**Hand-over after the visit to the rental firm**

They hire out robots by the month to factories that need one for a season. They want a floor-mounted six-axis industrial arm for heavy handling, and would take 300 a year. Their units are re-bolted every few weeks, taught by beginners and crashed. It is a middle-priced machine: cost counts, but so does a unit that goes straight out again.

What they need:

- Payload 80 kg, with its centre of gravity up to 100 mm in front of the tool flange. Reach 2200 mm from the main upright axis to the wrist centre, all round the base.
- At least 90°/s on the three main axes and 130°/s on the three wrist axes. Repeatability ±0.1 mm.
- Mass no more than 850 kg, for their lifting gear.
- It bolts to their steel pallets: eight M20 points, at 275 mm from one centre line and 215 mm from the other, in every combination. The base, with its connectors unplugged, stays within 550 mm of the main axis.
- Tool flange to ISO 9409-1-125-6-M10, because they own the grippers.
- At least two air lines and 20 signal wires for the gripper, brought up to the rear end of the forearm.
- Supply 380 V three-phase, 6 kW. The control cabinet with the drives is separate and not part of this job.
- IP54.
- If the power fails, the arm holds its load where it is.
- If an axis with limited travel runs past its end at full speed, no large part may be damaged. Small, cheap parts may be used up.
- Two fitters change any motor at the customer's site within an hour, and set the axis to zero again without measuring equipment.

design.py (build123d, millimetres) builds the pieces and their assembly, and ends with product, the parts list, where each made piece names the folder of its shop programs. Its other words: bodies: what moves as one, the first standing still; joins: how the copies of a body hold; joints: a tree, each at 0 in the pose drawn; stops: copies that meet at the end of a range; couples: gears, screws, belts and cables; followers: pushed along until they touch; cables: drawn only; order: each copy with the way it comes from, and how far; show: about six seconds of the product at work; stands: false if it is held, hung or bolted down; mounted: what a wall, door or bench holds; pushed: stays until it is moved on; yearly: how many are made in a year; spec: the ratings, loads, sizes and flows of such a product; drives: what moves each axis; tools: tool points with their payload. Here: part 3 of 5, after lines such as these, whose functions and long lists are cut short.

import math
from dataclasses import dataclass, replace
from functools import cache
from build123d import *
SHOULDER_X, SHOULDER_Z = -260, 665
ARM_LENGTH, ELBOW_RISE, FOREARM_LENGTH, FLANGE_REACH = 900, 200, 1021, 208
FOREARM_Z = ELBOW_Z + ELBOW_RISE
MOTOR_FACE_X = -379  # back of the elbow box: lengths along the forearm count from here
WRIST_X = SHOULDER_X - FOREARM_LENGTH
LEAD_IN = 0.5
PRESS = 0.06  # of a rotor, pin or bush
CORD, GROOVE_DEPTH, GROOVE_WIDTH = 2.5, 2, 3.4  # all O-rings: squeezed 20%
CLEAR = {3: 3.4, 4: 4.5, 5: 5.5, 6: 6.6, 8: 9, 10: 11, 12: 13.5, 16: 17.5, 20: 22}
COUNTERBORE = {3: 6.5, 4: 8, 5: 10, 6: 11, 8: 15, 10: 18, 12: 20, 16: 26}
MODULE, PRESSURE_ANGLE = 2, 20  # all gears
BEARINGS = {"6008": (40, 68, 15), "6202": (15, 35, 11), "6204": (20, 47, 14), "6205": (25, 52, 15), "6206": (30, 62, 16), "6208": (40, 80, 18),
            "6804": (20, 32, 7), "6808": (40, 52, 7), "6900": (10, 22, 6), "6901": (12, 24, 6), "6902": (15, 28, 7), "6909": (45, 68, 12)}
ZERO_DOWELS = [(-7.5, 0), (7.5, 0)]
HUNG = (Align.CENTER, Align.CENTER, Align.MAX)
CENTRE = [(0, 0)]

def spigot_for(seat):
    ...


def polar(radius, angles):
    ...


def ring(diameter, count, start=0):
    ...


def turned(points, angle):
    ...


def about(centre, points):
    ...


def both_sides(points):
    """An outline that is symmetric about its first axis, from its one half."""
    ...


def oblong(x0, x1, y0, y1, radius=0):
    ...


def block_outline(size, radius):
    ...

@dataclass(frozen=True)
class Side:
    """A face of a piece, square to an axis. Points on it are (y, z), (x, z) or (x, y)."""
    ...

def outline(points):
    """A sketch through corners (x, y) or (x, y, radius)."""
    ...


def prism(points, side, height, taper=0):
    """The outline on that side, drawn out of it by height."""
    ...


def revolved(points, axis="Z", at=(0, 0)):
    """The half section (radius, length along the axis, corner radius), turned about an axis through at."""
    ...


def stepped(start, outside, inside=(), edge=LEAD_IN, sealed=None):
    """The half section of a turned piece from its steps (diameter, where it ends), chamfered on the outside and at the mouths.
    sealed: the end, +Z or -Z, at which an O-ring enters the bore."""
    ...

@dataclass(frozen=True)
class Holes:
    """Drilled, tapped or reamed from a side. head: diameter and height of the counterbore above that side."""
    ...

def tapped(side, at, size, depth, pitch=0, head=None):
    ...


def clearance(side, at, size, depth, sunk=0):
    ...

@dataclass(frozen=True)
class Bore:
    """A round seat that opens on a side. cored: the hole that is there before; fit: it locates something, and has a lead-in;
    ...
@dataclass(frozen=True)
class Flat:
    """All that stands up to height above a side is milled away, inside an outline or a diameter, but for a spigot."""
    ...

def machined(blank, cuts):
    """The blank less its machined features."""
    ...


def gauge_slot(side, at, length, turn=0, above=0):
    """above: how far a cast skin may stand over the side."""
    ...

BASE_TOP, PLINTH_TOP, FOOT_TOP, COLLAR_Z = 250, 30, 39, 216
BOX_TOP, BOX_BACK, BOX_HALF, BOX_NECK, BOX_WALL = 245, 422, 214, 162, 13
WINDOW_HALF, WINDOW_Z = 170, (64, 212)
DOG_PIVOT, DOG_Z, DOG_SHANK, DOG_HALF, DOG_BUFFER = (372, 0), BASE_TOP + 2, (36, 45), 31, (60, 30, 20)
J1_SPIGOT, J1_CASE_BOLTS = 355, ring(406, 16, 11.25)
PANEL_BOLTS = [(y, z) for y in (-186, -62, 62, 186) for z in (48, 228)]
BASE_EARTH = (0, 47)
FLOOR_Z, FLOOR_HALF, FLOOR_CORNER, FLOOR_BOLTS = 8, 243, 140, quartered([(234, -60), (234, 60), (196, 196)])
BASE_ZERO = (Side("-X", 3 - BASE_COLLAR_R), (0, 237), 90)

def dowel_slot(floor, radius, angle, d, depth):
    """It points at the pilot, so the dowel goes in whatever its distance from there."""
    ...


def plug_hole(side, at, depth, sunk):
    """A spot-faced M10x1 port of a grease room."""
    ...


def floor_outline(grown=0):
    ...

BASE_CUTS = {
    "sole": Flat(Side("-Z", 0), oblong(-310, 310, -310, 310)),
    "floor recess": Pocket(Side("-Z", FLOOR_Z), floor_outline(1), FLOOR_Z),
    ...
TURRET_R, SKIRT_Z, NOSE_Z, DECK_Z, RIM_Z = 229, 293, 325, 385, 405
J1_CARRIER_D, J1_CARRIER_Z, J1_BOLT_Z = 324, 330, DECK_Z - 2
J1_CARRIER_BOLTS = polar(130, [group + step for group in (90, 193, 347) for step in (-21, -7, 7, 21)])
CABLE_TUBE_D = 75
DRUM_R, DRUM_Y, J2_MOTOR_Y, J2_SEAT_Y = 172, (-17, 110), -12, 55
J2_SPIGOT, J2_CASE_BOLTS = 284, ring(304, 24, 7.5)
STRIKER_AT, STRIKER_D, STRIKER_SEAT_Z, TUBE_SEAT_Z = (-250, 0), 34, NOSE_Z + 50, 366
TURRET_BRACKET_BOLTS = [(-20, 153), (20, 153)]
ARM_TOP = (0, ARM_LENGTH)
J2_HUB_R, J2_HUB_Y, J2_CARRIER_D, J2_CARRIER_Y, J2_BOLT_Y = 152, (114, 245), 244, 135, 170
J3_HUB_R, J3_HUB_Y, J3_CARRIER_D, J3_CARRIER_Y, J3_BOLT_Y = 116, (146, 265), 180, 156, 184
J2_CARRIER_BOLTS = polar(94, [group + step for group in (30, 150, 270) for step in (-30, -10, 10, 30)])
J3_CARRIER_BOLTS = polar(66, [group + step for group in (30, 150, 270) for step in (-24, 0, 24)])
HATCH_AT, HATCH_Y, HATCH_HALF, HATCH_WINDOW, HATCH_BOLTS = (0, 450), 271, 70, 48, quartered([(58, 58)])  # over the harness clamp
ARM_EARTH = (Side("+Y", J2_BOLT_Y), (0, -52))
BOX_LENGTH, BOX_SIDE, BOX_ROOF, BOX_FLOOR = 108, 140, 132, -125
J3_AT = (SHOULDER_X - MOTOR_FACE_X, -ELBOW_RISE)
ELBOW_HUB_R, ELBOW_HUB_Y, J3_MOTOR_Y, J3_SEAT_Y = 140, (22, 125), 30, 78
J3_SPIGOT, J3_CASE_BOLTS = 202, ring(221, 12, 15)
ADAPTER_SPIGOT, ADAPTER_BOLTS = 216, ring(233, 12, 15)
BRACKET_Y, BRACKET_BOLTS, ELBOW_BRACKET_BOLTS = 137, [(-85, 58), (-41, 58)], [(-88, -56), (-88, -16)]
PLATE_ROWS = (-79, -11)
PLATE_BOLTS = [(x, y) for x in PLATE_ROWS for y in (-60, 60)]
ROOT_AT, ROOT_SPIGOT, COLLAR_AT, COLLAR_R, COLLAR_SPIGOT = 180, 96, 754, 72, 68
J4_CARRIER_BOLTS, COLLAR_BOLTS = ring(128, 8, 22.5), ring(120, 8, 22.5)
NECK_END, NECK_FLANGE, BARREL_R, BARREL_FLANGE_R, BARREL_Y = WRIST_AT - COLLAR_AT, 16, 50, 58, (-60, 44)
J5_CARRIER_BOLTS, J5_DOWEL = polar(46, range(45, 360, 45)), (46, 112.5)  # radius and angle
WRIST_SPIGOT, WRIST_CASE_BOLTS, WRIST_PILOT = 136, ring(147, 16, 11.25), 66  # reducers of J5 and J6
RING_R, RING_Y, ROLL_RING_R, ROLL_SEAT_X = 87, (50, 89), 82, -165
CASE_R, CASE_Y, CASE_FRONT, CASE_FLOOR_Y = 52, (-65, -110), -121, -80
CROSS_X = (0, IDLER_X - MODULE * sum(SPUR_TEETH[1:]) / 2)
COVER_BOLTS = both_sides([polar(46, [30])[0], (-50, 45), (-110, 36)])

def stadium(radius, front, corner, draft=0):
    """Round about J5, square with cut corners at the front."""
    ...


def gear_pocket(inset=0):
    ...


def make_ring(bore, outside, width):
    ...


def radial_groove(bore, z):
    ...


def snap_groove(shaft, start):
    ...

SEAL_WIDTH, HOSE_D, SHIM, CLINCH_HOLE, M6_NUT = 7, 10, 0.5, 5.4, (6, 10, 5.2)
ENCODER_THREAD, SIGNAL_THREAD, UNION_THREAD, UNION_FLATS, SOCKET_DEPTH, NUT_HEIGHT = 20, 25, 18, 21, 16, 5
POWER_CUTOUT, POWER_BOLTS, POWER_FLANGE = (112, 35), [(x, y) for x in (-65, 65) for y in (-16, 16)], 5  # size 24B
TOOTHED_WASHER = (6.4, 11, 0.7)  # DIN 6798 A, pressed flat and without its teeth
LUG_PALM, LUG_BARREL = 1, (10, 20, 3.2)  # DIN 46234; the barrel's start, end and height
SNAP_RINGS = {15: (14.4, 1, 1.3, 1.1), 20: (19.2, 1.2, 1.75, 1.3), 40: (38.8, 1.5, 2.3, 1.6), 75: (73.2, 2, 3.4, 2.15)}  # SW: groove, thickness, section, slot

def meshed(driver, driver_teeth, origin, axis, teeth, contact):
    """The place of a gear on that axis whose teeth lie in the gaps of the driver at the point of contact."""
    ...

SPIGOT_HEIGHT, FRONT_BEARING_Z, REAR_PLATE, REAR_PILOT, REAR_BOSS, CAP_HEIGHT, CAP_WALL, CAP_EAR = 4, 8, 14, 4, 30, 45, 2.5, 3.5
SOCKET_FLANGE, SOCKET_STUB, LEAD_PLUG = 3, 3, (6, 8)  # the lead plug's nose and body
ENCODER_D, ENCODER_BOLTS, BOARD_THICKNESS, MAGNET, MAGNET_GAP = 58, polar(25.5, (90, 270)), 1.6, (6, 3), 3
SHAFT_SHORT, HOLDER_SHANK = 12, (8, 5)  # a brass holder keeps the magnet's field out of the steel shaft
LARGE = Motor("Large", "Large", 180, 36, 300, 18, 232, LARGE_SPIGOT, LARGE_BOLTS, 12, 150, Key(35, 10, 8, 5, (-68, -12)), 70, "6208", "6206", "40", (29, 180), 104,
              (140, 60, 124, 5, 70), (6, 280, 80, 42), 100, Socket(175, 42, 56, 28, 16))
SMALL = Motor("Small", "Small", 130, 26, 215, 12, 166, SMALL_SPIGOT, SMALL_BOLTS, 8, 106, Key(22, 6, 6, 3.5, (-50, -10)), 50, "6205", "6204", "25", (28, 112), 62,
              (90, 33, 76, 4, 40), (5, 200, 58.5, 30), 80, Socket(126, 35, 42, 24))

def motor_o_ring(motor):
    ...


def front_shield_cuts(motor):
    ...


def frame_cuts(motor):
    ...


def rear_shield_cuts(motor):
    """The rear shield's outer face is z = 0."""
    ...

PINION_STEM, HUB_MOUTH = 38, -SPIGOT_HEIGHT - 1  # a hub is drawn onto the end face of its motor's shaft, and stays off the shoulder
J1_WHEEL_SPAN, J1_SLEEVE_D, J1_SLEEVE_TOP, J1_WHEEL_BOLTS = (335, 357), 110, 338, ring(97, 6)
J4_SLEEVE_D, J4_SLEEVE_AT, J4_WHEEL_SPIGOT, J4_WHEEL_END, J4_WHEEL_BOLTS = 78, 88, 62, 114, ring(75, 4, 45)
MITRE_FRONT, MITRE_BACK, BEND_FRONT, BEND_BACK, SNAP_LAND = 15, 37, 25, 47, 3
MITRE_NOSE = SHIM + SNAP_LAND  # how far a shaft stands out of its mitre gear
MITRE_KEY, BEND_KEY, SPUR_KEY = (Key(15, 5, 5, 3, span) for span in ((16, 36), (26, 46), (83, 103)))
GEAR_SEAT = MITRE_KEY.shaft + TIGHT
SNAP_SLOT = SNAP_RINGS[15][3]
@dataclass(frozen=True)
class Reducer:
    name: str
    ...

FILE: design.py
def make_reducer_case(unit):
    d, a, b = unit.race
    with BuildPart() as case:
        add(revolved(stepped(*unit.case, [(d + 0.1, a + 0.05), (d - 9.9, b - 0.05), (d + 0.1, unit.case[1][-1][1])])))
        add([radial_groove(unit.o_ring, unit.seal_z), *unit.grooves("case")], mode=Mode.SUBTRACT)
    return machined(case.part, unit.case_cuts)


def make_reducer_carrier(unit):
    d, a, b = unit.race
    with BuildPart() as carrier:
        add(revolved(stepped(*unit.carrier)))
        add([revolved(oblong(d / 2 - 5, d / 2 + 1, a, b)), *unit.grooves("carrier")], mode=Mode.SUBTRACT)
        if unit.funnel:
            bore, mouth = unit.funnel
            with Locations((0, 0, mouth)):
                Cone(bore / 2, bore / 2 + 4, 15, align=HUNG, mode=Mode.SUBTRACT)
    return machined(carrier.part, unit.carrier_cuts)


def make_reducer_input(unit):
    with BuildPart() as shaft:
        add(revolved(stepped(*unit.shaft)))
        if unit.key and len(unit.shaft) > 2:
            add(unit.key.in_hub(unit.shaft[0], unit.shaft[2][0][1]), mode=Mode.SUBTRACT)
        elif unit.key:
            add([unit.key.in_shaft(), snap_groove(unit.key.shaft, unit.shaft[0] + SNAP_LAND - SNAP_SLOT)], mode=Mode.SUBTRACT)
    return machined(shaft.part, unit.shaft_cuts)


def flipped(points):
    """From (x, z) on a side that faces y to (x, y) of a piece whose z runs along +y."""
    return [(x, -z) for x, z in points]


J1_FLANGE_TOP, J2_FLANGE_Y, J3_FLANGE_Y, ADAPTER_AT = 288, 83, 100, (96, BOX_LENGTH, 118)
J4_SPIGOT, J4_CASE_BOLTS, FLANGE_AT, FLANGE_BOLTS = 180, ring(198, 8, 22.5), 184, ring(84, 8, 22.5)
FLANGE_DOWEL = (42, 0)  # the tool flange goes on one way only
J1_DRAIN = (Side("-Z", 190), polar(169, [25])[0])  # the lowest point of the reducer's undrawn gear room
J1_UNIT = Reducer("hollow cycloidal reducer, size 320C", -35.6, (J1_DRAIN[0].level, [(spigot_for(J1_SPIGOT), BASE_TOP), (440, J1_FLANGE_TOP), (344, 318)]),
                  (191, [(spigot_for(J1_CARRIER_D), J1_CARRIER_Z)], [(CABLE_TUBE_D - 1.8, 240), (J1_SLEEVE_D + 0.1, 270), (J1_SLEEVE_D + 10.1, 290),
                                                                     (J1_SLEEVE_D + 0.1, J1_CARRIER_Z)]),
                  (241, [(J1_SLEEVE_D, 270.05), (J1_SLEEVE_D + 10, 289.95), (J1_SLEEVE_D, J1_SLEEVE_TOP)], [(84, J1_SLEEVE_TOP)]), 238,
                  {"holes": clearance(Side("+Z", J1_FLANGE_TOP - 14), J1_CASE_BOLTS, 12, 24, 14), "drain port": plug_hole(*J1_DRAIN, 10, 0)},
                  {"threads": tapped(Side("+Z", J1_CARRIER_Z), J1_CARRIER_BOLTS, 16, 31)},
                  {"threads": tapped(Side("+Z", J1_SLEEVE_TOP), J1_WHEEL_BOLTS, 6, 11)}, (29000, 47000, 3000), funnel=(CABLE_TUBE_D - 1.8, 240))
# The input gears of J2 and J3 are screwed to their motors on the bench, and go in and come out with them.
J2_UNIT = Reducer("cycloidal reducer, size 500N", 144, (25, [(spigot_for(J2_SPIGOT), J2_SEAT_Y), (325, J2_FLANGE_Y), (280, 108)]),
                  (24, [(spigot_for(J2_CARRIER_D), J2_CARRIER_Y)], [(56, J2_CARRIER_Y)]),
                  (J2_MOTOR_Y - HUB_MOUTH, [(54, 117)], [(LARGE.key.shaft + 0.02, J2_MOTOR_Y + SPIGOT_HEIGHT + LARGE.shaft_length), (CLEAR[12], 117)]), 45,
                  {"holes": clearance(Side("+Z", J2_FLANGE_Y), J2_CASE_BOLTS, 12, 28)},
                  {"threads": tapped(Side("+Z", J2_CARRIER_Y), flipped(J2_CARRIER_BOLTS), 16, 29)}, {}, (15000, 36000, 1700), LARGE.key,
                  [("carrier", Side("+Z", J2_CARRIER_Y), 145)])
J3_UNIT = Reducer("cycloidal reducer, size 160N", 156, (54, [(spigot_for(J3_SPIGOT), J3_SEAT_Y), (238, J3_FLANGE_Y), (200, 135)]),
                  (53, [(spigot_for(J3_CARRIER_D), J3_CARRIER_Y)], [(38, J3_CARRIER_Y)]),
                  (J3_MOTOR_Y - HUB_MOUTH, [(36, 138)], [(SMALL.key.shaft + 0.02, J3_MOTOR_Y + SPIGOT_HEIGHT + SMALL.shaft_length), (CLEAR[8], 138)]), 69,
                  {"holes": clearance(Side("+Z", J3_FLANGE_Y), J3_CASE_BOLTS, 10, 22)},
                  {"threads": tapped(Side("+Z", J3_CARRIER_Y), flipped(J3_CARRIER_BOLTS), 12, 21)}, {}, (6000, 15500, 600), SMALL.key,
                  [("carrier", Side("+Z", J3_CARRIER_Y), 105)])
J4_UNIT = Reducer("hollow cycloidal reducer, size 50C", -32.5, (108, [(spigot_for(J4_SPIGOT), ADAPTER_AT[2]), (220, 167), (196, 177)]),
                  (109, [(164, ROOT_AT)], [(J4_SLEEVE_D + 0.1, 130), (J4_SLEEVE_D + 8.1, 150), (J4_SLEEVE_D + 0.1, ROOT_AT - 6), (ROOT_SPIGOT, ROOT_AT)]),
                  (J4_SLEEVE_AT, [(J4_SLEEVE_D + 10, 104), (J4_SLEEVE_D, 130.05), (J4_SLEEVE_D + 8, 149.95), (J4_SLEEVE_D, 170)],
                   [(J4_WHEEL_SPIGOT, J4_WHEEL_END + 2), (50, 170)], LEAD_IN, "-Z"), 113,
                  {"threads": tapped(Side("-Z", ADAPTER_AT[2]), J4_CASE_BOLTS, 8, 16)}, {"holes": clearance(Side("-Z", 118), J4_CARRIER_BOLTS, 8, 62, 9)},
                  {"threads": tapped(Side("-Z", J4_SLEEVE_AT), J4_WHEEL_BOLTS, 5, 11)}, (6800, 7000, 1400), None,
                  [("carrier", Side("+Z", ROOT_AT), bore) for bore in (105, 145)])

J5_UNIT = Reducer("cycloidal reducer, size 42N, case turning", -41, (56, [(spigot_for(WRIST_SPIGOT), RING_Y[1]), (162, 103)]),
                  (BARREL_Y[1] - 4, [(spigot_for(WRIST_PILOT), BARREL_Y[1]), (116, 108)], [(33, BEND_BACK + 2), (19.1, 60), (27.1, 80), (19.1, 95), (0, 108)]),
                  (BEND_FRONT - MITRE_NOSE, [(GEAR_SEAT, BEND_BACK), (19, 60.05), (27, 79.95), (19, 94)]), 80,
                  {"holes": clearance(Side("+Z", 103), WRIST_CASE_BOLTS, 6, 14)},
                  {"holes": clearance(Side("+Z", 91), J5_CARRIER_BOLTS, 8, 47, 17),
                   "dowel hole": Holes(Side("-Z", BARREL_Y[1]), flipped(polar(J5_DOWEL[0], J5_DOWEL[1:])), 8, 11, "ream"),
                   "grease ways": Holes(Side("+Z", 108), ring(48, 3), 8, 109 - BARREL_Y[1] + 4)},
                  {}, (2300, 3900, 150), BEND_KEY,
                  [*(("carrier", Side("-Z", BARREL_Y[1]), bore) for bore in (72, 105)), ("case", Side("+Z", 103), 132)])
ROLL_APEX = -CROSS_X[1]
J6_UNIT = Reducer("cycloidal reducer, size 42N, carrier turning", 41, (132, [(spigot_for(WRIST_SPIGOT), -ROLL_SEAT_X), (162, 179)]),
                  (120, [(112, FLANGE_AT)], [(19.1, 136), (27.1, 156), (19.1, 171), (0, FLANGE_AT - 5), (40, FLANGE_AT)]),
                  (ROLL_APEX + MITRE_FRONT - MITRE_NOSE, [(GEAR_SEAT, ROLL_APEX + MITRE_BACK), (19, 136.05), (27, 155.95), (19, 170)]), 156,
                  {"holes": clearance(Side("+Z", 173), WRIST_CASE_BOLTS, 6, 8, 6)},
                  {"threads": tapped(Side("+Z", FLANGE_AT), FLANGE_BOLTS, 8, 16),
                   "dowel hole": Holes(Side("+Z", FLANGE_AT), polar(FLANGE_DOWEL[0], FLANGE_DOWEL[1:]), 6, 9, "ream")},
                  {}, (2300, 3900, 150),
                  replace(MITRE_KEY, span=tuple(ROLL_APEX + z for z in MITRE_KEY.span)))
UNITS = {1: J1_UNIT, 2: J2_UNIT, 3: J3_UNIT, 4: J4_UNIT, 5: J5_UNIT, 6: J6_UNIT}

# ---------------------------------------------------------------- turned pieces of the joints
ADAPTER_STEPS = (ADAPTER_AT[0], [(spigot_for(ADAPTER_SPIGOT), ADAPTER_AT[1]), (246, ADAPTER_AT[2])], [(J4_SPIGOT, ADAPTER_AT[2])], LEAD_IN, "+Z")
ADAPTER_O_RING, ADAPTER_SEAL_Z, BONDED_WASHER = ADAPTER_SPIGOT - 2 * GROOVE_DEPTH, ADAPTER_AT[0] + 5, (8.7, 14, 1)
ADAPTER_CUTS = {"case holes": clearance(Side("-Z", ADAPTER_AT[0]), J4_CASE_BOLTS, 8, ADAPTER_AT[2] - ADAPTER_AT[0]),
                "box holes": clearance(Side("+Z", ADAPTER_AT[2]), ADAPTER_BOLTS, 6, ADAPTER_AT[2] - ADAPTER_AT[1])}
CAP_SEAT_Y, CAP_BOSS_Y = 109, 120
CAP_NIPPLE = (Side("+Z", CAP_BOSS_Y), (0, 0), 12, 0)
BEND_CAP_STEPS = (RING_Y[1] + 0.5, [(2 * RING_R, CAP_SEAT_Y), (134, 116), (30, CAP_BOSS_Y)], [(162.2, 103), (122, 111), (0, CAP_BOSS_Y)], 1)
BEND_CAP_CUTS = {"screw holes": clearance(Side("+Z", CAP_SEAT_Y), WRIST_CASE_BOLTS, 6, 6), "grease inlet": plug_hole(*CAP_NIPPLE)}
# The recess lies over the screw heads. Behind the rim and in the middle the flange is relieved, as its weight counts on J3.
TOOL_FLANGE_STEPS = (FLANGE_AT - 4, [(spigot_for(40), FLANGE_AT), (112, FLANGE_AT + 8), (160, FLANGE_REACH)],
                     [(0, FLANGE_REACH - 16), (56, FLANGE_REACH - 8), (80, FLANGE_REACH)], 1)
TOOL_FLANGE_CUTS = {  # ISO 9409-1-125-6-M10
    "screw holes": clearance(Side("+Z", FLANGE_REACH - 17), FLANGE_BOLTS, 8, 7, 17),
    "tool threads": tapped(Side("+Z", FLANGE_REACH), ring(125, 6, 30), 10, 20),
    "dowel hole": Holes(Side("+Z", FLANGE_REACH), polar(62.5, [0]), 10, 17, "ream"),
    "carrier dowel slot": dowel_slot(Side("-Z", FLANGE_AT + 9), *FLANGE_DOWEL, 6, 9),
    "gauge slot": gauge_slot(Side("+Z", FLANGE_REACH), (82, 0), 12),
}
TUBE_O_RING, TUBE_SEAL_Z, TUBE_GROOVE_Z, TUBE_TOP, TUBE_BORE = CABLE_TUBE_D - 6, 215, DECK_Z + 1, DECK_Z + 8, 62
CABLE_TUBE_STEPS = (200, [(CABLE_TUBE_D - 2, TUBE_SEAT_Z - 6), (80, TUBE_SEAT_Z), (CABLE_TUBE_D + 0.09, TUBE_TOP)], [(TUBE_BORE, TUBE_TOP)], 1.5)


def make_roll_adapter():
    with BuildPart() as adapter:
        add(revolved(stepped(*ADAPTER_STEPS)))
        add(radial_groove(ADAPTER_O_RING, ADAPTER_SEAL_Z), mode=Mode.SUBTRACT)
    return machined(adapter.part, ADAPTER_CUTS)


def make_bend_cap():
    return machined(revolved(stepped(*BEND_CAP_STEPS)), BEND_CAP_CUTS)


def make_tool_flange():
    return machined(revolved(stepped(*TOOL_FLANGE_STEPS)), TOOL_FLANGE_CUTS)


def make_cable_tube():
    with BuildPart() as tube:
        add(revolved(stepped(*CABLE_TUBE_STEPS)))
        add([radial_groove(TUBE_O_RING, TUBE_SEAL_Z), snap_groove(CABLE_TUBE_D, TUBE_GROOVE_Z)], mode=Mode.SUBTRACT)
    return tube.part


# ---------------------------------------------------------------- stops and zero blocks
# J1: at 181 degrees a polyurethane buffer of the dog meets its post, and takes an overrun at teaching speed (250 mm/s: 5 J) unharmed. At 183 the dog's
# steel flank lies on the saddle, and the hook of its nose stands square to the striker's path, 32 deep in it. The soft striker then bends on a lever
# of 41, at 56 to 70 kN or 14 to 18 kN m. In 40 degrees it takes 1.8 kJ and the brake 1.3, against J1's 2.3 kJ at full speed; it is then exchanged.
# At 70 kN the dog's neck sees 300 MPa, the saddle 260 and the pin 450.
# J2 and J3 end on polyamide pads, which bear the stretched arm (27 MPa) and 35 J unharmed, and beyond that are crushed at 85 MPa and exchanged.
DOG_HEIGHT, DOG_NOSE, DOG_PIN_D, DOG_BUSH_D, DOG_BUFFER_AT = 50, (-92, 32), 40, 44, (-46, 35)  # where the nose begins, and its height
STRIKER_STEPS = (-113, [(STRIKER_D - 0.1, 0)], [(COUNTERBORE[8], -86), (CLEAR[8], 0)], 1)
DOG_PIN_STEPS = (-DOG_SHANK[1], [(DOG_SHANK[0] + PRESS, 0), (DOG_PIN_D, DOG_HEIGHT + 0.5), (48, DOG_HEIGHT + 6)])
ZERO_BLOCK, PAD_FLOOR, PAD_CORNER = (22, 20, 8), 4, 4
PAD_SLEEVE = (9, 3)  # diameter and length under its flange
DOG_CUTS = {"nose": Flat(Side("+Z", DOG_NOSE[1]), oblong(DOG_NOSE[0] - 80, DOG_NOSE[0], -42, 42), DOG_HEIGHT - DOG_NOSE[1]),
            "bush seat": Bore(Side("+Z", DOG_HEIGHT), DOG_BUSH_D, DOG_HEIGHT + 1),
            "near buffer thread": tapped(Side("-Y", -DOG_HALF), [DOG_BUFFER_AT], 6, 14), "far buffer thread": tapped(Side("+Y", DOG_HALF), [DOG_BUFFER_AT], 6, 14)}
ZERO_BLOCK_CUTS = {"screw hole": clearance(Side("+Z", 3), CENTRE, 4, 3, ZERO_BLOCK[2] - 3),
                   "dowel holes": Holes(Side("+Z", ZERO_BLOCK[2]), ZERO_DOWELS, 3, ZERO_BLOCK[2] + 0.5, "ream"),
                   "gauge slot": gauge_slot(Side("+Z", ZERO_BLOCK[2]), (0, 0), ZERO_BLOCK[0] + 6)}


def dog_outline():
    return both_sides([(31, 14, 10), (15, DOG_HALF, 10), (-88, DOG_HALF, 10), (-115, 12, 18), (-142, 25, 4)])


def make_stop_dog():
    return machined(prism(dog_outline(), Side("+Z", 0), DOG_HEIGHT), DOG_CUTS)


def make_dog_pin():
    return revolved(stepped(*DOG_PIN_STEPS))


def make_striker():
    return revolved(stepped(*STRIKER_STEPS))


def pad_cuts(size, hole=PAD_SLEEVE):
    d, floor = hole
    return {"screw hole": replace(clearance(Side("+Z", floor), CENTRE, 6, floor, size[2] - floor), d=d)}


def make_buffer(size):
    """A polyurethane block; its screw bears on the steel base that it is cast on."""
    with BuildPart() as block:
        add(prism(block_outline(size, 5), Side("+Z", 0), size[2]))
        fillet(block.faces().sort_by(Axis.Z)[-1].edges(), 3)
    return machined(block.part, pad_cuts(size, (CLEAR[6], PAD_FLOOR)))


def make_stop_pad(size):
    """A polyamide block; its screw bears on a flanged steel sleeve that is pressed into its floor."""
    return machined(prism(block_outline(size, PAD_CORNER), Side("+Z", 0), size[2]), pad_cuts(size))


def make_pad_sleeve():
    d, length = PAD_SLEEVE
    return revolved(stepped(0, [(d + 0.15, length), (COUNTERBORE[6] - 0.2, PAD_FLOOR)], [(CLEAR[6], PAD_FLOOR)], 0.2))


def make_zero_block():
    return machined(prism(block_outline(ZERO_BLOCK, 2), Side("+Z", 0), ZERO_BLOCK[2]), ZERO_BLOCK_CUTS)


# ---------------------------------------------------------------- covers, plates and clamps
THIN_SHEET, SHEET, PLATE, COVER_THICKNESS = 2.28, 3.04, 4.76, 6.35
GASKET, GASKET_FITTED, FOAM, FOAM_FITTED = 1, 0.85, 3, 2
SPACERS = {4: (4.3, 8, FOAM_FITTED), 6: (6.4, 10, FOAM_FITTED)}  # in the foam, for the screws to clamp on
# the connector plate and all that it carries
PANEL = [(-198, 37, 8), (-13, 37, 3), (-13, 57, 8), (13, 57, 8), (13, 37, 3), (198, 37, 8), (198, 238, 8), (-198, 238, 8)]
ENCODER_SOCKET, POWER_SOCKET, USER_SOCKET = [(y, 176) for y in (-120, 0, 120)]  # three shapes: no lead fits another's socket
PANEL_UNIONS, PANEL_EARTH, BASE_BRACKET_BOLTS = [(y, 120) for y in (80, 110, 140)], (0, 128), [(-20, 96), (20, 96)]
PANEL_DRAIN = (140, 80)
# The battery board stays on the plate, with its plugs inward. Only the cell looks out, through a window behind a plain lid.
BATTERY_BOARD, BATTERY_AT, STANDOFF = (90, 56), (-100, 105), 22
BATTERY_BOLTS = [(x, y) for x in (-40, 40) for y in (-23, 23)]
LID, LID_WINDOW, LID_BOLTS = oblong(-63, 63, -42, 42, 6), oblong(-49, 49, -32, 32, 3), [(x, y) for x in (-56, 56) for y in (-22, 22)]
CELL_AT, CELL_PEGS, CELL_WINDOW = (0, 15), [(-23.2, 6), (23.2, -6)], oblong(-33, 33, -6, 32, 3)
BATTERY_PLUGS, BATTERY_INLET = [(x, y) for y in (-11.5, -21) for x in (-28, -14, 0)], (24, -15)  # J1 to J6; from the panel
CLINCH_NUTS = about(BATTERY_AT, LID_BOLTS) + about(POWER_SOCKET, POWER_BOLTS)
PANEL_HOLES = [(p, d) for places, d in ((PANEL_BOLTS + BASE_BRACKET_BOLTS + [PANEL_EARTH], CLEAR[6]), ([ENCODER_SOCKET], ENCODER_THREAD + 0.5),
                                        ([USER_SOCKET], SIGNAL_THREAD + 0.5), ([*PANEL_UNIONS, PANEL_DRAIN], UNION_THREAD + 0.5),
                                        (CLINCH_NUTS, CLINCH_HOLE), (about(BATTERY_AT, BATTERY_BOLTS), 4.2)) for p in places]
COVER_OUTLINE = stadium(CASE_R - 0.5, CASE_FRONT + 0.5, 14)
# flat pieces: edge, thickness, holes, windows
CONNECTOR_PLATE = (PANEL, SHEET, PANEL_HOLES, [about(BATTERY_AT, CELL_WINDOW), about(POWER_SOCKET, block_outline(POWER_CUTOUT, 2))])
PANEL_GASKET = (PANEL, FOAM, [(p, SPACERS[6][1] - 0.5) for p in PANEL_BOLTS], [oblong(-WINDOW_HALF, WINDOW_HALF, *WINDOW_Z, 16)])
FLOOR_PLATE = (floor_outline(), THIN_SHEET, [(p, CLEAR[6]) for p in FLOOR_BOLTS], [])
FLOOR_GASKET = (floor_outline(), FOAM, [(p, SPACERS[6][1] - 0.5) for p in FLOOR_BOLTS], [floor_outline(-17)])
BATTERY_LID = (LID, SHEET, [(p, CLEAR[4]) for p in LID_BOLTS], [])
LID_GASKET = (LID, FOAM, [(p, SPACERS[4][1] - 0.5) for p in LID_BOLTS], [LID_WINDOW])
COVER_GASKET = (COVER_OUTLINE, GASKET, [(p, CLEAR[4]) for p in COVER_BOLTS], [gear_pocket()])
PLATE_X, PLATE_HALF, PLATE_HEIGHT, PLATE_FEET = (-99, 15), 82, 59, (30, 34)
PLATE_SOCKET, PLATE_UNIONS = (13, 32), [(y, 32) for y in (-19, -44, -69)]
PLATE_WINDOW = (-77, 27, 18, 46, 9)
PLATE_HOLES = [((x, y), 9 if y == 20 else 5.5) for x in PLATE_ROWS for y in (-60, -20, 20, 60)]  # a key reaches the plate's screws through the outer four
CLAMP_AT, CLAMP_R, CLAMP_BORE, CLAMP_WIDTH, CLAMP_FOOT, CLAMP_EAR = (-63, 172), 48, 70, 26, 50, 61  # shuts on a conduit of 71
CLAMP_FOOT_BOLTS, CLAMP_EAR_BOLTS, BRACKET_TOP = [(-15, 0), (15, 0)], [(-55, 0), (55, 0)], 92
GEAR_COVER_CUTS = {"screw holes": clearance(Side("+Z", 2.35), COVER_BOLTS, 4, 2.35, COVER_THICKNESS - 2.35)}

# The lines of the harness: diameter, and place in the bundle that rises through J1 and in the one that runs up the arm
# Each motor has a power and a signal cable of its own, whose plugs pass one by one through every hole on the way.
LINES = {"J1 power": 14, "J2 power": 14, "J3 power": 12, **{f"J{k} power": 9 for k in (4, 5, 6)}, **{f"J{k} signal": 6 for k in range(1, 7)},
         "air 1": HOSE_D, "air 2": HOSE_D, "air 3": HOSE_D, "user": 10, "earth": 4}
OUTER_LINES = ["user", "J5 power", "J3 power", "J4 power", "air 3", "air 2", "air 1", "J6 power"]
BASE_BUNDLE = dict(zip(("J1 power", *OUTER_LINES, "J2 power", *(f"J{k} signal" for k in (5, 6, 4, 3, 2, 1)), "earth"),
                       turned(polar(22, (24, *range(64, 303, 34), 336)) + ring(18, 6, 30) + CENTRE, 210)))
UPPER_BUNDLE = dict(zip((*OUTER_LINES, *(f"J{k} signal" for k in (3, 4, 5, 6))), polar(18, (240, 280, 320, *range(40, 201, 40))) + ring(12, 4, 45)))
ARM_BUNDLE = UPPER_BUNDLE | {"earth": (18, 0)}
ARM_GROMMET_D, GROMMET_HEIGHT, GUIDE_BORE, GUIDE_RACE, GUIDE_SPAN = TUBE_BORE, 14, 54, 58, (6, 16)  # the race of a guide's insert, outside its cover


@dataclass(frozen=True)
class Bracket:
    """A strip of plate, bent square. Its first leg lies along +x on z = 0; legs are measured in the middle of the plate."""
    width: float
    legs: tuple
    turns: tuple  # 1 up, -1 down
    holes: list  # leg, along it, across it, diameter
    tip: float = 0  # radius of the last leg's corners

    def place(self, leg, along=0, across=0, out=PLATE / 2):
        """On the face of a leg that lay uppermost in the flat."""
        frame = Pos(0, 0, PLATE / 2)
        for length, turn in zip(self.legs[:leg], self.turns):
            frame *= Pos(length) * Rot(0, -90 * turn, 0)
        return frame * Pos(along, across, out)

    def on(self, side, bolts, way):
        """Its place on two screws in that side, with the foot pointing that way."""
        return Plane((side.point(bolts[0]) + side.point(bolts[1])) / 2, x_dir=way, z_dir=side.normal).location * Pos(-self.holes[0][1])

    def screws(self, leg=0):
        return [self.place(*hole[:3]) for hole in self.holes if hole[0] == leg]

    def grommet(self, face):
        return self.place(*self.holes[-1][:3], face * PLATE / 2)


def harness_bracket(width, legs, turns, screws, size, hole, tip=0):
    """screws: how far along the foot; hole: how far along the last leg, and its diameter."""
    return Bracket(width, legs, turns, [*((0, screws, across, CLEAR[size]) for across in (-20, 20)), (len(turns), hole[0], 0, hole[1])], tip)


BASE_BRACKET = harness_bracket(76, (36, 170, 94), (1, 1), 10, 6, (55, TUBE_BORE))
TURRET_BRACKET = harness_bracket(82, (33, 122), (1,), 8, 6, (82, ARM_GROMMET_D))
ARM_BRACKET = harness_bracket(82, (33, 95), (1,), 8, 6, (55, ARM_GROMMET_D))
ELBOW_BRACKET = harness_bracket(82, (40, 65, 83), (1, -1), 14, 5, (47, ARM_GROMMET_D), 36)  # 11 from the arm at J3's rear stop, 7 with its pad crushed
ARM_BRACKET_BOLTS = [(-20, -25), (20, -25)]
HATCH = (block_outline((2 * HATCH_HALF - 2,) * 2, 13), PLATE, [*((p, CLEAR[5]) for p in HATCH_BOLTS), *((p, CLEAR[6]) for p in flipped(ARM_BRACKET_BOLTS))], [])
HATCH_GASKET = (HATCH[0], GASKET, [(p, CLEAR[5]) for p in HATCH_BOLTS], [block_outline((2 * HATCH_WINDOW + 4,) * 2, 11)])
CLAMP_BRACKET = Bracket(82, (48 - PLATE / 2, 61 - PLATE / 2), (1,), [*((0, 14, x - CLAMP_AT[0], CLEAR[5]) for x, _ in BRACKET_BOLTS),
                                                                 *((1, CLAMP_AT[1] - BRACKET_Y - PLATE / 2, x, CLEAR[5]) for x, _ in CLAMP_FOOT_BOLTS)])


def make_flat_piece(edge, thickness, holes, windows=()):
    """edge: an outline or a diameter; holes: (centre, diameter)."""
    with BuildPart() as plate:
        with BuildSketch():
            add(outline(edge)) if isinstance(edge, list) else Circle(edge / 2)
            for window in windows:
                add(outline(window), mode=Mode.SUBTRACT)
            for at, d in holes:
                with Locations(at):
                    Circle(d / 2, mode=Mode.SUBTRACT)
        extrude(amount=thickness)
    return plate.part


def arm_cover(d, bolts):
    return d, PLATE, [*((p, CLEAR[5]) for p in bolts), ((0, 0), ARM_GROMMET_D)], []


def arm_gasket(d, bolts):
    return d, GASKET, [*((p, CLEAR[5]) for p in bolts), ((0, 0), d - 32)], []


def make_bracket(bracket):
    def flank(side):
        corners = [(bracket.place(k, length - side * turn * PLATE / 2, 0, side * PLATE / 2).position, PLATE * (1.5 - side * turn / 2) * abs(turn))
                   for k, (length, turn) in enumerate(zip(bracket.legs, (*bracket.turns, 0)))]
        return [(0, (1 + side) * PLATE / 2), *((at.X, at.Z, radius) for at, radius in corners)]

    with BuildPart() as part:
        add(prism(flank(1) + flank(-1)[::-1], Side("+Y", -bracket.width / 2), bracket.width))
        if bracket.tip:
            fillet(part.edges().filter_by(Axis.Z).group_by(Axis.X)[-1], bracket.tip)
        for *at, d in bracket.holes:
            with Locations(bracket.place(*at)):
                Cylinder(d / 2, PLATE, align=HUNG, mode=Mode.SUBTRACT)
    return part.part


def make_grommet(bundle, d, lip=True):
    """Grips each line of a bundle. z = 0 is the face of a plate that its lip snaps behind, or the end of a tube."""
    steps = (-PLATE - 3, [(d + 5, -PLATE), (d, 0), (d + 8, GROMMET_HEIGHT)]) if lip else (-15, [(d, 0), (d + 8, GROMMET_HEIGHT)])
    with BuildPart() as grommet:
        add(revolved(stepped(*steps)))
        for line, at in bundle.items():
            with Locations(at):
                Cylinder(LINES[line] / 2, 40, mode=Mode.SUBTRACT)
    return grommet.part


def make_cable_guide():
    """The sleeve of a swivel cable entry, which snaps into an arm cover."""
    (start, end), top = GUIDE_SPAN, GUIDE_SPAN[1] + 3
    return revolved(stepped(-PLATE - 3, [(ARM_GROMMET_D + 5, -PLATE), (ARM_GROMMET_D, 0), (ARM_GROMMET_D + 8, top)],
                            [(GUIDE_BORE, start), (GUIDE_RACE, end), (GUIDE_BORE, top)], 2))


def make_guide_insert(bundle):
    """Seals round each line, and turns with the bundle in the sleeve's race."""
    with BuildPart() as insert:
        with BuildSketch():
            Circle(GUIDE_RACE / 2)
            for line, at in bundle.items():
                with Locations(at):
                    Circle(LINES[line] / 2, mode=Mode.SUBTRACT)
        extrude(amount=GUIDE_SPAN[1] - GUIDE_SPAN[0])
    return insert.part


def make_edge_guard():
    """The rubber trim in the window of the elbow plate."""
    def window(grown):
        return oblong(*(size + way * grown for size, way in zip(PLATE_WINDOW, (-1, 1, -1, 1, 1))))

    with BuildPart() as guard:
        add(prism(window(4), Side("+Z", -1.5), THIN_SHEET + 3))
        add(prism(window(-2), Side("+Z", -2), THIN_SHEET + 4), mode=Mode.SUBTRACT)
        add(make_flat_piece(window(8), THIN_SHEET, [], [window(0)]), mode=Mode.SUBTRACT)
    return guard.part


def make_battery_board():
    return make_flat_piece(block_outline(BATTERY_BOARD, 0), BOARD_THICKNESS,
                           [*((p, 3.2) for p in BATTERY_BOLTS), *((p, 2.6) for p in about(CELL_AT, CELL_PEGS))])


def make_gear_cover():
    return machined(make_flat_piece(COVER_OUTLINE, COVER_THICKNESS, []), GEAR_COVER_CUTS)


def make_elbow_plate():
    """z = 0 is the roof of the elbow box."""
    t, (front, back), top = THIN_SHEET, PLATE_X, PLATE_HEIGHT
    outer = [(front + PLATE_FEET[0], 0), (front, 0, 2 * t), (front, top, 2 * t), (back, top, 2 * t), (back, 0, 2 * t), (back - PLATE_FEET[1], 0)]
    inner = [(back - PLATE_FEET[1], t), (back - t, t, t), (back - t, top - t, t), (front + t, top - t, t), (front + t, t, t), (front + PLATE_FEET[0], t)]
    with BuildPart() as plate:
        add(prism(outer + inner, Side("+Y", -PLATE_HALF), 2 * PLATE_HALF))
        add(prism(oblong(*PLATE_WINDOW), Side("+X", back - t), t), mode=Mode.SUBTRACT)
        for side, at, d in (*((Side("+Z", top), p, d) for p, d in PLATE_HOLES), *((Side("+Z", t), p, CLEAR[5]) for p in PLATE_BOLTS),
                            (Side("-X", front), PLATE_SOCKET, SIGNAL_THREAD + 0.5), *((Side("-X", front), p, UNION_THREAD + 0.5) for p in PLATE_UNIONS)):
            with Locations(side.place(at)):
                Cylinder(d / 2, t, align=HUNG, mode=Mode.SUBTRACT)
    return plate.part


def clamp_sketch(foot):
    """Half a ring over the split line y = 0, with two ears, and a foot if it has one."""
    with BuildSketch() as half:
        Circle(CLAMP_R)
        Rectangle(2 * CLAMP_EAR, 20)
        if foot:
            Rectangle(44, 2 * CLAMP_FOOT)
        Rectangle(2 * CLAMP_EAR + 2, CLAMP_FOOT + 1, align=(Align.CENTER, Align.MIN), mode=Mode.INTERSECT)
        fillet(half.vertices().filter_by(lambda v: v.Y > 1 and abs(math.hypot(v.X, v.Y) - CLAMP_R) < 0.01), 3.5)
        Circle(CLAMP_BORE / 2, mode=Mode.SUBTRACT)
    return half.sketch


CLAMP_SADDLE_CUTS = {"ear threads": tapped(Side("-Y", 0), CLAMP_EAR_BOLTS, 5, 13), "foot threads": tapped(Side("+Y", CLAMP_FOOT), CLAMP_FOOT_BOLTS, 5, 10.5)}
CLAMP_BOW_CUTS = {"ear holes": clearance(Side("-Y", 0), CLAMP_EAR_BOLTS, 5, 10)}


def make_clamp_half(foot):
    with BuildPart() as half:
        extrude(clamp_sketch(foot), amount=CLAMP_WIDTH / 2, both=True)
    return machined(half.part, CLAMP_SADDLE_CUTS if foot else CLAMP_BOW_CUTS)


def make_standoff():
    return make_ring(3, 4.2, STANDOFF)


def make_sealing_cap():
    return revolved(stepped(0, [(BEARINGS["6900"][1] + 0.8, 3.5)], [(0, 1.5), (19, 3.5)], 0))


# ---------------------------------------------------------------- where each copy lies, what it moves with, and how it goes in
PLACES, BODIES, JOINS, GROUPS = {}, {"base": []}, [], []
UP, DOWN, OUT = (0, 0, 1), (0, 0, -1), (1, 0, 0)
WORLD = Location()
ARM, ELBOW, WRIST = Pos(SHOULDER_X, 0, SHOULDER_Z), Pos(MOTOR_FACE_X, 0, FOREARM_Z), Pos(WRIST_X, 0, FOREARM_Z)
ALONG_Y, FORWARD, BACKWARD = Side("+Y", 0).place(), Plane((0, 0, 0), x_dir=UP, z_dir=(-1, 0, 0)).location, Plane((0, 0, 0), x_dir=UP, z_dir=OUT).location
AXES = {1: WORLD, 2: ARM * ALONG_Y, 3: ELBOW * Side("+Y", 0).place(J3_AT), 4: ELBOW * FORWARD, 5: WRIST * ALONG_Y, 6: WRIST * FORWARD}
X, Y, Z = Vector(1, 0, 0), Vector(0, 1, 0), Vector(0, 0, 1)
O_RING_OUT = CORD / 2 - GROOVE_DEPTH  # of a face
PANEL_INSIDE = BOX_BACK + FOAM_FITTED
PANEL_OUTSIDE = PANEL_INSIDE + SHEET
BATTERY_X = PANEL_OUTSIDE - STANDOFF - BOARD_THICKNESS
BULKHEADS = {"Encoder panel socket": ENCODER_THREAD, "Signal panel socket": SIGNAL_THREAD, "Air union": UNION_THREAD}
BASE_BRACKET_AT = BASE_BRACKET.on(Side("-X", PANEL_INSIDE), BASE_BRACKET_BOLTS, -Z)
TURRET_BRACKET_AT = TURRET_BRACKET.on(Side("+Z", DECK_Z), TURRET_BRACKET_BOLTS, Y)
ARM_BRACKET_AT = ARM * ARM_BRACKET.on(Side("-Y", HATCH_Y + GASKET_FITTED), about(HATCH_AT, ARM_BRACKET_BOLTS), Z)
ELBOW_BRACKET_AT = ELBOW * ELBOW_BRACKET.on(Side("+Y", BRACKET_Y), ELBOW_BRACKET_BOLTS, X)
CLAMP_BRACKET_AT = ELBOW * CLAMP_BRACKET.on(Side("+Y", BRACKET_Y), BRACKET_BOLTS, Z)
EARTH_LUGS = [Side("-X", PANEL_INSIDE - TOOTHED_WASHER[2]).place(PANEL_EARTH), Side("+X", PANEL_OUTSIDE + M6_NUT[2]).place(PANEL_EARTH) * Rot(0, 0, -90),
              Side("+X", BOX_BACK + M6_NUT[2]).place(BASE_EARTH) * Rot(0, 0, 90)]
ARM_LUG = ARM * ARM_EARTH[0].place(ARM_EARTH[1], TOOTHED_WASHER[2]) * Rot(0, 0, -90)


def at_z(place, z):
    return place * Pos(0, 0, z)


def facing_back(place, z):
    return place * Side("-Z", z).place()


def heading(place, way):
    return (place * Pos(way)).position - place.position


# ---------------------------------------------------------------- the way of the harness
# It passes each axis on its centre line, and is gripped only at five grommets: in the base, twice on the turret, half way up the arm, and at the elbow.
# In both arm covers it is sealed by an insert that turns with it.
# Laid without twist at the middle of each range, it takes less than 180 degrees a metre: 180 in 1.3 m at J1, 115 in 1 m at J2, 128 in 0.85 m at J3.
BEND_R, LOOP_R = 50, 80
BASE_COIL = [((150, -50, 100), (-0.75, -0.6, -0.3)), ((0, -135, 62), -X), ((-135, 0, 52), Y), ((-5, 145, 48), X), ((92, 62, 54), (0, -1, 0.15)),
             ((42, 2, 92), (-0.83, -0.2, 0.52))]
ELBOW_LOOP = [((J3_AT[0], 346, -140), Z), ((J3_AT[0], 346, -100), Z),
              ((56, 336, -36), (-0.96, -0.28, 0)), ((-6, 282, -36), (-0.34, -0.94, 0))]  # round the arm's edge
BEHIND_ELBOW = [((35, 141, -36), (0.6, -0.8, 0)), ((64, 76, -33), (0.55, -0.83, 0)), ((130, 36, -30), X)]


def carried(across, stations):
    """Frames along a way: z is the heading, and x turns only as the bends turn it. A grommet's station has the sense in which it is passed."""
    frames, before = [], None
    for body, at, to, *sense in stations:
        to = Vector(to).normalized()
        across -= (before + to) * (across.dot(to) / (1 + before.dot(to))) if before else Vector()
        frames.append((body, Plane(at, x_dir=across, z_dir=to).location, *sense))
        before = to
    return frames


def shoulder_loop(start, end):
    """Out along +y from start, across, and back to end."""
    a, b = (Vector(p.X, end.Y + GUIDE_SPAN[1] + LOOP_R, p.Z) for p in (start, end))
    way = (b - a).normalized()
    return [("turret", at, to) for at, to in ((a - Y * LOOP_R, Y), (a + way * LOOP_R, way), (b - way * LOOP_R, way))]


def harness_ways():
    base, turret, middle, elbow = ((at * bracket.grommet(face)).position for at, bracket, face in (
        (BASE_BRACKET_AT, BASE_BRACKET, -1), (TURRET_BRACKET_AT, TURRET_BRACKET, -1), (ARM_BRACKET_AT, ARM_BRACKET, -1), (ELBOW_BRACKET_AT, ELBOW_BRACKET, 1)))
    low, high = (place.position for place in GUIDES)
    through_j1 = [("base", base, -X, 1), *(("base", *station) for station in BASE_COIL), ("base", (0, 0, CABLE_TUBE_STEPS[0] - 5), Z),
                  ("turret", (0, 0, TUBE_TOP), Z, 1)]
    to_j2 = [("turret", (0, 80, turret.Z), Y), ("turret", turret, Y, 1), *shoulder_loop(turret, low),
             *(("lower arm", low + Y * out, -Y) for out in GUIDE_SPAN[::-1])]
    up_the_arm = [("lower arm", low + Vector(0, GUIDE_SPAN[0] - BEND_R, BEND_R), Z), ("lower arm", ARM.position + Vector(0, 202, 180), Z),
                  ("lower arm", middle, Z, 1), ("lower arm", high + Vector(0, -BEND_R, -BEND_R), Z), ("lower arm", high, Y),
                  *(("lower arm", high + Y * out, Y) for out in GUIDE_SPAN),
                  *(("elbow", ELBOW.position + Vector(at), to) for at, to in ELBOW_LOOP), ("elbow", elbow, -Y, -1)]
    way = carried(-Z, to_j2 + up_the_arm + [("elbow", ELBOW.position + Vector(at), to) for at, to in BEHIND_ELBOW])
    return carried(Z, through_j1), way[:len(to_j2)], way[len(to_j2):-len(BEHIND_ELBOW)], way[-len(BEHIND_ELBOW):]


def grommets(way):
    return [place * Rot(90 - 90 * sense[0], 0, 0) for _, place, *sense in way if sense]


GUIDES = [ARM * Side("+Y", y + GASKET_FITTED + PLATE).place(at) for y, at in ((J2_HUB_Y[1], (0, 0)), (J3_HUB_Y[1], ARM_TOP))]
BASE_WAY, SHOULDER_WAY, ARM_WAY, MOTOR_WAY = harness_ways()
BASE_GROMMET, TUBE_GROMMET, TURRET_GROMMET, ARM_GROMMET, ELBOW_GROMMET = grommets(BASE_WAY + SHOULDER_WAY + ARM_WAY)
GUIDE_INSERTS = [SHOULDER_WAY[-2][1], ARM_WAY[-len(ELBOW_LOOP) - 3][1]]

# ---------------------------------------------------------------- order of assembly
class Build:
    """The robot, or a group that is built aside. Ways are given in the frame of what is put."""

    def __init__(self, name=None):
        self.name, self.steps = name, []

    def step(self, names, place, way, travel, path=None):
        moves = {"path": [heading(place, move) for move in path]} if path else {"from": heading(place, way), "travel": travel}
        self.steps.append({"put": names, **(moves if self.steps else {})})

    def copy(self, piece, body, place):
        PLACES.setdefault(piece, []).append(place)
        BODIES.setdefault(body, []).append(f"{piece}-{len(PLACES[piece])}")
        return BODIES[body][-1]

    def put(self, piece, body, places, way=UP, travel=40, path=None, **joined):
        places = places if isinstance(places, list) else [places]
        names = [self.copy(piece, body, place) for place in places]
        self.step(names, places[0], way, travel, path)
        JOINS.extend([name, other, kind] for kind, other in joined.items() for name in names)
        return names[0]

    def unit(self, parts, way=UP, travel=40):
        """The parts (piece, body, place) of one bought unit."""
        names = [self.copy(*part) for part in parts]
        self.step(names, parts[0][2], way, travel)
        return names

    def take(self, group, place, way=UP, travel=100):
        GROUPS.append({"group": group.name, "steps": group.steps})
        self.step(["@" + group.name], place, way, travel)

    def screws(self, size, length, body, places, kind="Screw", path=None):
        self.put(f"{kind} M{size}x{length}", body, places, travel=length + 2, path=path)

    def bearing(self, size, place, inside, outside, way=UP, travel=40):
        """inside, outside: the body of each ring, and the copy that it is pressed on or bonded into."""
        rings = self.unit([(f"Bearing {size} {side} ring", body, place) for side, (body, *_) in (("inner", inside), ("outer", outside))], way, travel)
        JOINS.extend([name, seat, kind] for name, (_, *seats), kind in zip(rings, (inside, outside), ("press", "glue")) for seat in seats)
        return rings

    def key(self, key, body, place, shaft, along=0):
        """along: how far it is brought along the shaft first."""
        path = along and [(0, 0, key.sunk + 0.5), (0, along, 0)]
        return self.put(key_piece(key), body, place * key.place(), travel=key.height + 2, path=path, press=shaft)

    def dowels(self, d, length, body, places, seat, sunk=None, travel=20):
        """places: on the face that they are pressed into, to half their length."""
        self.put(f"Dowel {d}x{length}", body, [at_z(place, -(sunk or length / 2)) for place in places], travel=travel, press=seat)

    def seal(self, size, body, place, seat, way=UP, travel=10):
        self.put(f"Shaft seal {size}", body, place, way, travel, press=seat)

    def pad_screw(self, body, seat):
        self.screws(6, 16, body, at_z(seat, PAD_FLOOR), "Button screw", [(0, 0, 30)])

    def o_ring(self, bore, body, place, way=UP, travel=10):
        self.put(f"O-ring {bore:g}", body, place, way, travel)

    def snap_ring(self, size, body, place, shaft, way, travel):
        self.put(f"Snap ring {size}", body, place, way, travel, snap=shaft)

    def foam(self, piece, size, frame, bolts, way):
        self.put(piece, "base", frame, way, 25)
        self.put(f"Spacer {size}", "base", [frame * Pos(*p) for p in bolts], way, 10)

    def zero_block(self, body, frame, casting, side, at, turn):
        seat = frame * side.place(at) * Rot(0, 0, turn)
        self.dowels(3, 10, body, [seat * Pos(*p) for p in ZERO_DOWELS], casting, 4.5)
        self.put("Zero block", body, seat, travel=15)
        self.screws(4, 8, body, at_z(seat, ZERO_BLOCK_CUTS["screw hole"].side.level))

    def grease_plug(self, body, frame, side, at, *_):
        self.put("Grease plug", body, frame * side.place(at), travel=20)

    def drain_plug(self, body, frame, side, at, *_):
        self.put("Screw plug M10", body, frame * side.place(at), travel=12)

    def bulkheads(self, body, frame, wall, fittings):
        """frame: the outer face of a sheet; fittings: the places of each kind."""
        for piece, points in fittings.items():
            self.put(piece, body, [frame * Pos(*p) for p in points], travel=SOCKET_DEPTH + 4)
            self.put(f"Lock nut M{BULKHEADS[piece]}", body, [frame * Pos(*p, -wall - NUT_HEIGHT) for p in points], DOWN, SOCKET_DEPTH)


def key_piece(key):
    return f"Key {key.width}x{key.span[1] - key.span[0]:g}"


def on(frame, holes, out=0):
    return [frame * place for place in holes.places(out)]


def build_motor(joint, motor, body, at, spin):
    """at: the flange; spin: the same place, turned as the rotor stands."""
    rotor, family, back = f"J{joint} rotor", motor.family, at_z(at, motor.length)
    whole, armature, wound, tail = (Build(f"J{joint} {name}") for name in ("motor", "armature", "wound frame", "motor tail"))
    shaft = armature.put(f"{motor.name} motor shaft", rotor, spin)
    magnets = armature.put(f"{motor.name} rotor", rotor, spin, travel=motor.length, press=shaft)
    _, front = armature.bearing(motor.front, at_z(at, FRONT_BEARING_Z), (rotor, shaft), (body,), DOWN, 110)
    holder = armature.put("Magnet holder", rotor, at_z(spin, motor.length - SHAFT_SHORT), travel=8, glue=shaft)
    armature.put("Encoder magnet", rotor, at_z(spin, motor.length - MAGNET_GAP - MAGNET[1]), travel=5, glue=holder)
    frame = wound.put(f"{motor.name} motor frame", body, at)
    stator = wound.put(f"{motor.name} stator", body, at, DOWN, motor.stator[1], glue=frame)
    tail.put(f"{family} rear shield", body, back)
    tail.put(f"{family} wave washer", body, at_z(at, motor.rear_bearing_span[1]), DOWN, 22)
    tail.bearing(motor.rear, at_z(at, motor.rear_bearing_span[0]), (rotor, shaft), (body,), DOWN, 22)
    brake = motor.brake_span[0]
    tail.unit([(f"{motor.name} brake", body, at_z(at, brake)), (f"{motor.name} brake disc", rotor, at_z(spin, brake))], DOWN, 20)
    tail.screws(*motor.brake[3:], body, [at * Side("-Z", brake).place(p) for p in ring(motor.brake[2], 3, 60)])
    shield = whole.put(f"{family} front shield", body, at)
    whole.take(armature, at, travel=110)
    JOINS.append([front, shield, "glue"])
    whole.seal(motor.seal, body, facing_back(at, SEAL_WIDTH - SPIGOT_HEIGHT + 1), shield, travel=motor.shaft_length + 12)
    whole.take(wound, at, travel=motor.length)
    whole.take(tail, at, travel=110)
    whole.screws(*motor.tie[:2], body, on(at, front_shield_cuts(motor)["tie holes"]), "Tie bolt")
    power, signal = (at * motor.wall.place((0, socket.at)) for socket in (motor.power, motor.signal))
    inlet = Build(f"J{joint} power inlet")
    socket = inlet.put(f"{family} power socket", body, power)
    inlet.put(f"{family} lead plug", body, power, DOWN, 10, press=socket)
    whole.take(inlet, power, travel=20)
    whole.put("Signal socket", body, signal, travel=12)
    whole.screws(3, 8, body, on(at, frame_cuts(motor)["socket threads"], SOCKET_FLANGE))
    whole.put("Encoder board", body, back, travel=10)
    whole.screws(3, 8, body, on(back, rear_shield_cuts(motor)["board threads"], BOARD_THICKNESS))
    whole.put(f"{family} cap gasket", body, back, travel=10)
    whole.put(f"{family} encoder cap", body, at_z(back, FOAM_FITTED), travel=20)
    whole.screws(4, 12, body, on(back, rear_shield_cuts(motor)["cap threads"], FOAM_FITTED + CAP_EAR), "Patch screw", [(0, 0, CAP_HEIGHT + 10)])
    for piece, place in ((f"{family} power plug", power), ("Signal plug", signal)):
        whole.put(piece, body, place, travel=12)
    whole.o_ring(motor_o_ring(motor), body, at_z(at, -O_RING_OUT), DOWN, motor.shaft_length + 10)
    whole.key(motor.key, rotor, spin, shaft)
    MOTORS[joint] = (motor, body, at, [stator, magnets])
    return whole


def mount_motor(build, group, joint, travel):
    motor, body, at, _ = MOTORS[joint]
    build.take(group, at, travel=travel)
    build.screws(motor.bolt, {12: 35, 8: 25}[motor.bolt], body, [at * Pos(*p, motor.flange) for p in motor.bolts])


def build_reducer(joint, case, carrier, input=None, spin=None):
    """The bodies of its parts; spin: the input's place."""
    group, unit, at = Build(f"J{joint} reducer"), UNITS[joint], AXES[joint]
    parts = group.unit([(f"J{joint} reducer case", case, at), (f"J{joint} reducer carrier", carrier, at),
                        *[(f"J{joint} reducer input", input, spin or at)] * bool(input)])
    group.o_ring(unit.o_ring, case, at_z(at, unit.seal_z), DOWN, unit.seal_z - unit.shaft[0] + 60)
    for part, face, bore in unit.face_seals:
        group.o_ring(bore, case if part == "case" else carrier, at * face.place(out=O_RING_OUT), travel=25)
    return group, parts


def fit_mitre(build, piece, key, body, place, shaft, front, back, beyond=0):
    """A mitre gear on a shaft, between two shims, and held by a snap ring; beyond: how far the shaft runs on."""
    build.put("Shim 15", body, at_z(place, back - SHIM), DOWN, 28 + beyond)
    build.key(key, body, place, shaft, -28 - beyond if beyond else 0)
    build.put(piece, body, place, DOWN, 28 + beyond, press=shaft)
    build.put("Shim 15", body, at_z(place, front - SHIM), DOWN, 6 + beyond)
    build.snap_ring(15, body, at_z(place, front - SHIM - SNAP_RINGS[15][1]), shaft, DOWN, 6 + beyond)


def mitre_mate(driver, axis, teeth):
    """The mitre gear on that axis that meshes with the driver."""
    return meshed(driver, teeth, driver.position, axis, teeth, driver.position + (heading(driver, UP) + Vector(axis)) * MODULE * teeth / 2)


def spur_mate(driver, driver_teeth, origin, axis, teeth):
    across = Vector(origin) - driver.position
    across -= Vector(axis) * across.dot(Vector(axis))
    return meshed(driver, driver_teeth, origin, axis, teeth, driver.position + across * driver_teeth / (driver_teeth + teeth))


def build_base(robot):
    base = robot.put("Base", "base", WORLD)
    floor, recess = Build("floor plate"), Pos(0, 0, FLOOR_Z)
    floor.put("Floor plate", "base", at_z(recess, -FOAM_FITTED - THIN_SHEET))
    floor.foam("Floor gasket", 6, at_z(recess, -FOAM_FITTED), FLOOR_BOLTS, UP)
    robot.take(floor, recess, DOWN, 20)
    robot.screws(6, 12, "base", on(WORLD, BASE_CUTS["floor threads"], FOAM_FITTED + THIN_SHEET), "Button screw")
    robot.zero_block("base", WORLD, base, *BASE_ZERO)
    dog, pivot = Build("stop dog"), Pos(*DOG_PIVOT, DOG_Z)
    dog.put("Dog bush", "stop dog", pivot, press=dog.put("Stop dog", "stop dog", pivot), travel=DOG_HEIGHT + 2)
    for flank in ("near", "far"):
        seat = on(pivot, DOG_CUTS[f"{flank} buffer thread"])[0]
        dog.put("Dog buffer", "stop dog", seat, travel=15)
        dog.pad_screw("stop dog", seat)
    robot.take(dog, pivot)
    robot.put("Dog pin", "base", pivot, travel=DOG_HEIGHT + DOG_SHANK[1] + 7, press=base)


def build_panel(robot):
    panel, face = Build("connector panel"), Side("+X", PANEL_INSIDE).place()
    plate = panel.put("Connector plate", "base", face)
    panel.put("Clinch nut", "base", [Side("-X", PANEL_INSIDE).place(p) for p in CLINCH_NUTS], travel=5, press=plate)
    panel.foam("Panel gasket", 6, at_z(face, -FOAM_FITTED), PANEL_BOLTS, DOWN)
    panel.bulkheads("base", at_z(face, SHEET), SHEET, {"Encoder panel socket": [ENCODER_SOCKET], "Signal panel socket": [USER_SOCKET],
                                                       "Air union": [*PANEL_UNIONS, PANEL_DRAIN]})
    panel.put("Blanking plug", "base", face * Pos(*PANEL_DRAIN, SHEET), travel=14, press=f"Air union-{len(PLACES['Air union'])}")
    panel.put("Power panel socket", "base", face * Pos(*POWER_SOCKET, SHEET), travel=SOCKET_DEPTH + 4)
    panel.screws(4, 12, "base", [face * Pos(*p, SHEET + POWER_FLANGE) for p in about(POWER_SOCKET, POWER_BOLTS)], path=[(0, 0, 40)])
    inner, outer, on_base = EARTH_LUGS
    washer = TOOTHED_WASHER[2]
    for piece, z in (("Toothed washer", -washer), ("Earth lug", 0), ("Earth bolt M6x20", LUG_PALM)):
        panel.put(piece, "base", at_z(inner, z), travel=24)
    for piece, z in (("Nut M6", -M6_NUT[2]), ("Earth lug", 0), ("Toothed washer", LUG_PALM), ("Nut M6", LUG_PALM + washer)):
        panel.put(piece, "base", at_z(outer, z), travel=20)
    bracket = panel.put("Base bracket", "base", BASE_BRACKET_AT, travel=20)
    panel.screws(6, 16, "base", [Side("+X", PANEL_OUTSIDE).place(p) for p in BASE_BRACKET_BOLTS], "Button screw")
    panel.put("Nut M6", "base", [BASE_BRACKET_AT * place for place in BASE_BRACKET.screws()], travel=12)
    panel.put("Base grommet", "base", BASE_GROMMET, travel=15, snap=bracket)
    board = Side("+X", BATTERY_X).place(BATTERY_AT)
    panel.put("Standoff", "base", [board * Pos(*p, BOARD_THICKNESS) for p in BATTERY_BOLTS], travel=STANDOFF + 4, press=plate)
    panel.put("Battery board", "base", board, DOWN, 25)
    panel.screws(3, 8, "base", [facing_back(board * Pos(*p), 0) for p in BATTERY_BOLTS])
    robot.take(panel, face, travel=200)
    robot.screws(6, 16, "base", on(WORLD, BASE_CUTS["panel threads"], FOAM_FITTED + SHEET), "Button screw")
    earth = Build("earth terminal")
    for piece, z in (("Earth bolt M6x16", LUG_PALM + washer), ("Toothed washer", LUG_PALM), ("Earth lug", 0), ("Nut M6", -M6_NUT[2])):
        earth.put(piece, "base", at_z(on_base, z), DOWN, 20)
    robot.take(earth, on_base, travel=20)


def build_battery_lid(robot):
    lid, seat = Build("battery lid"), Side("+X", PANEL_OUTSIDE).place(BATTERY_AT)
    lid.put("Battery lid", "base", at_z(seat, FOAM_FITTED))
    lid.foam("Lid gasket", 4, seat, LID_BOLTS, DOWN)
    robot.take(lid, seat, travel=30)
    robot.screws(4, 12, "base", [seat * Pos(*p, FOAM_FITTED + SHEET) for p in LID_BOLTS], "Button screw")
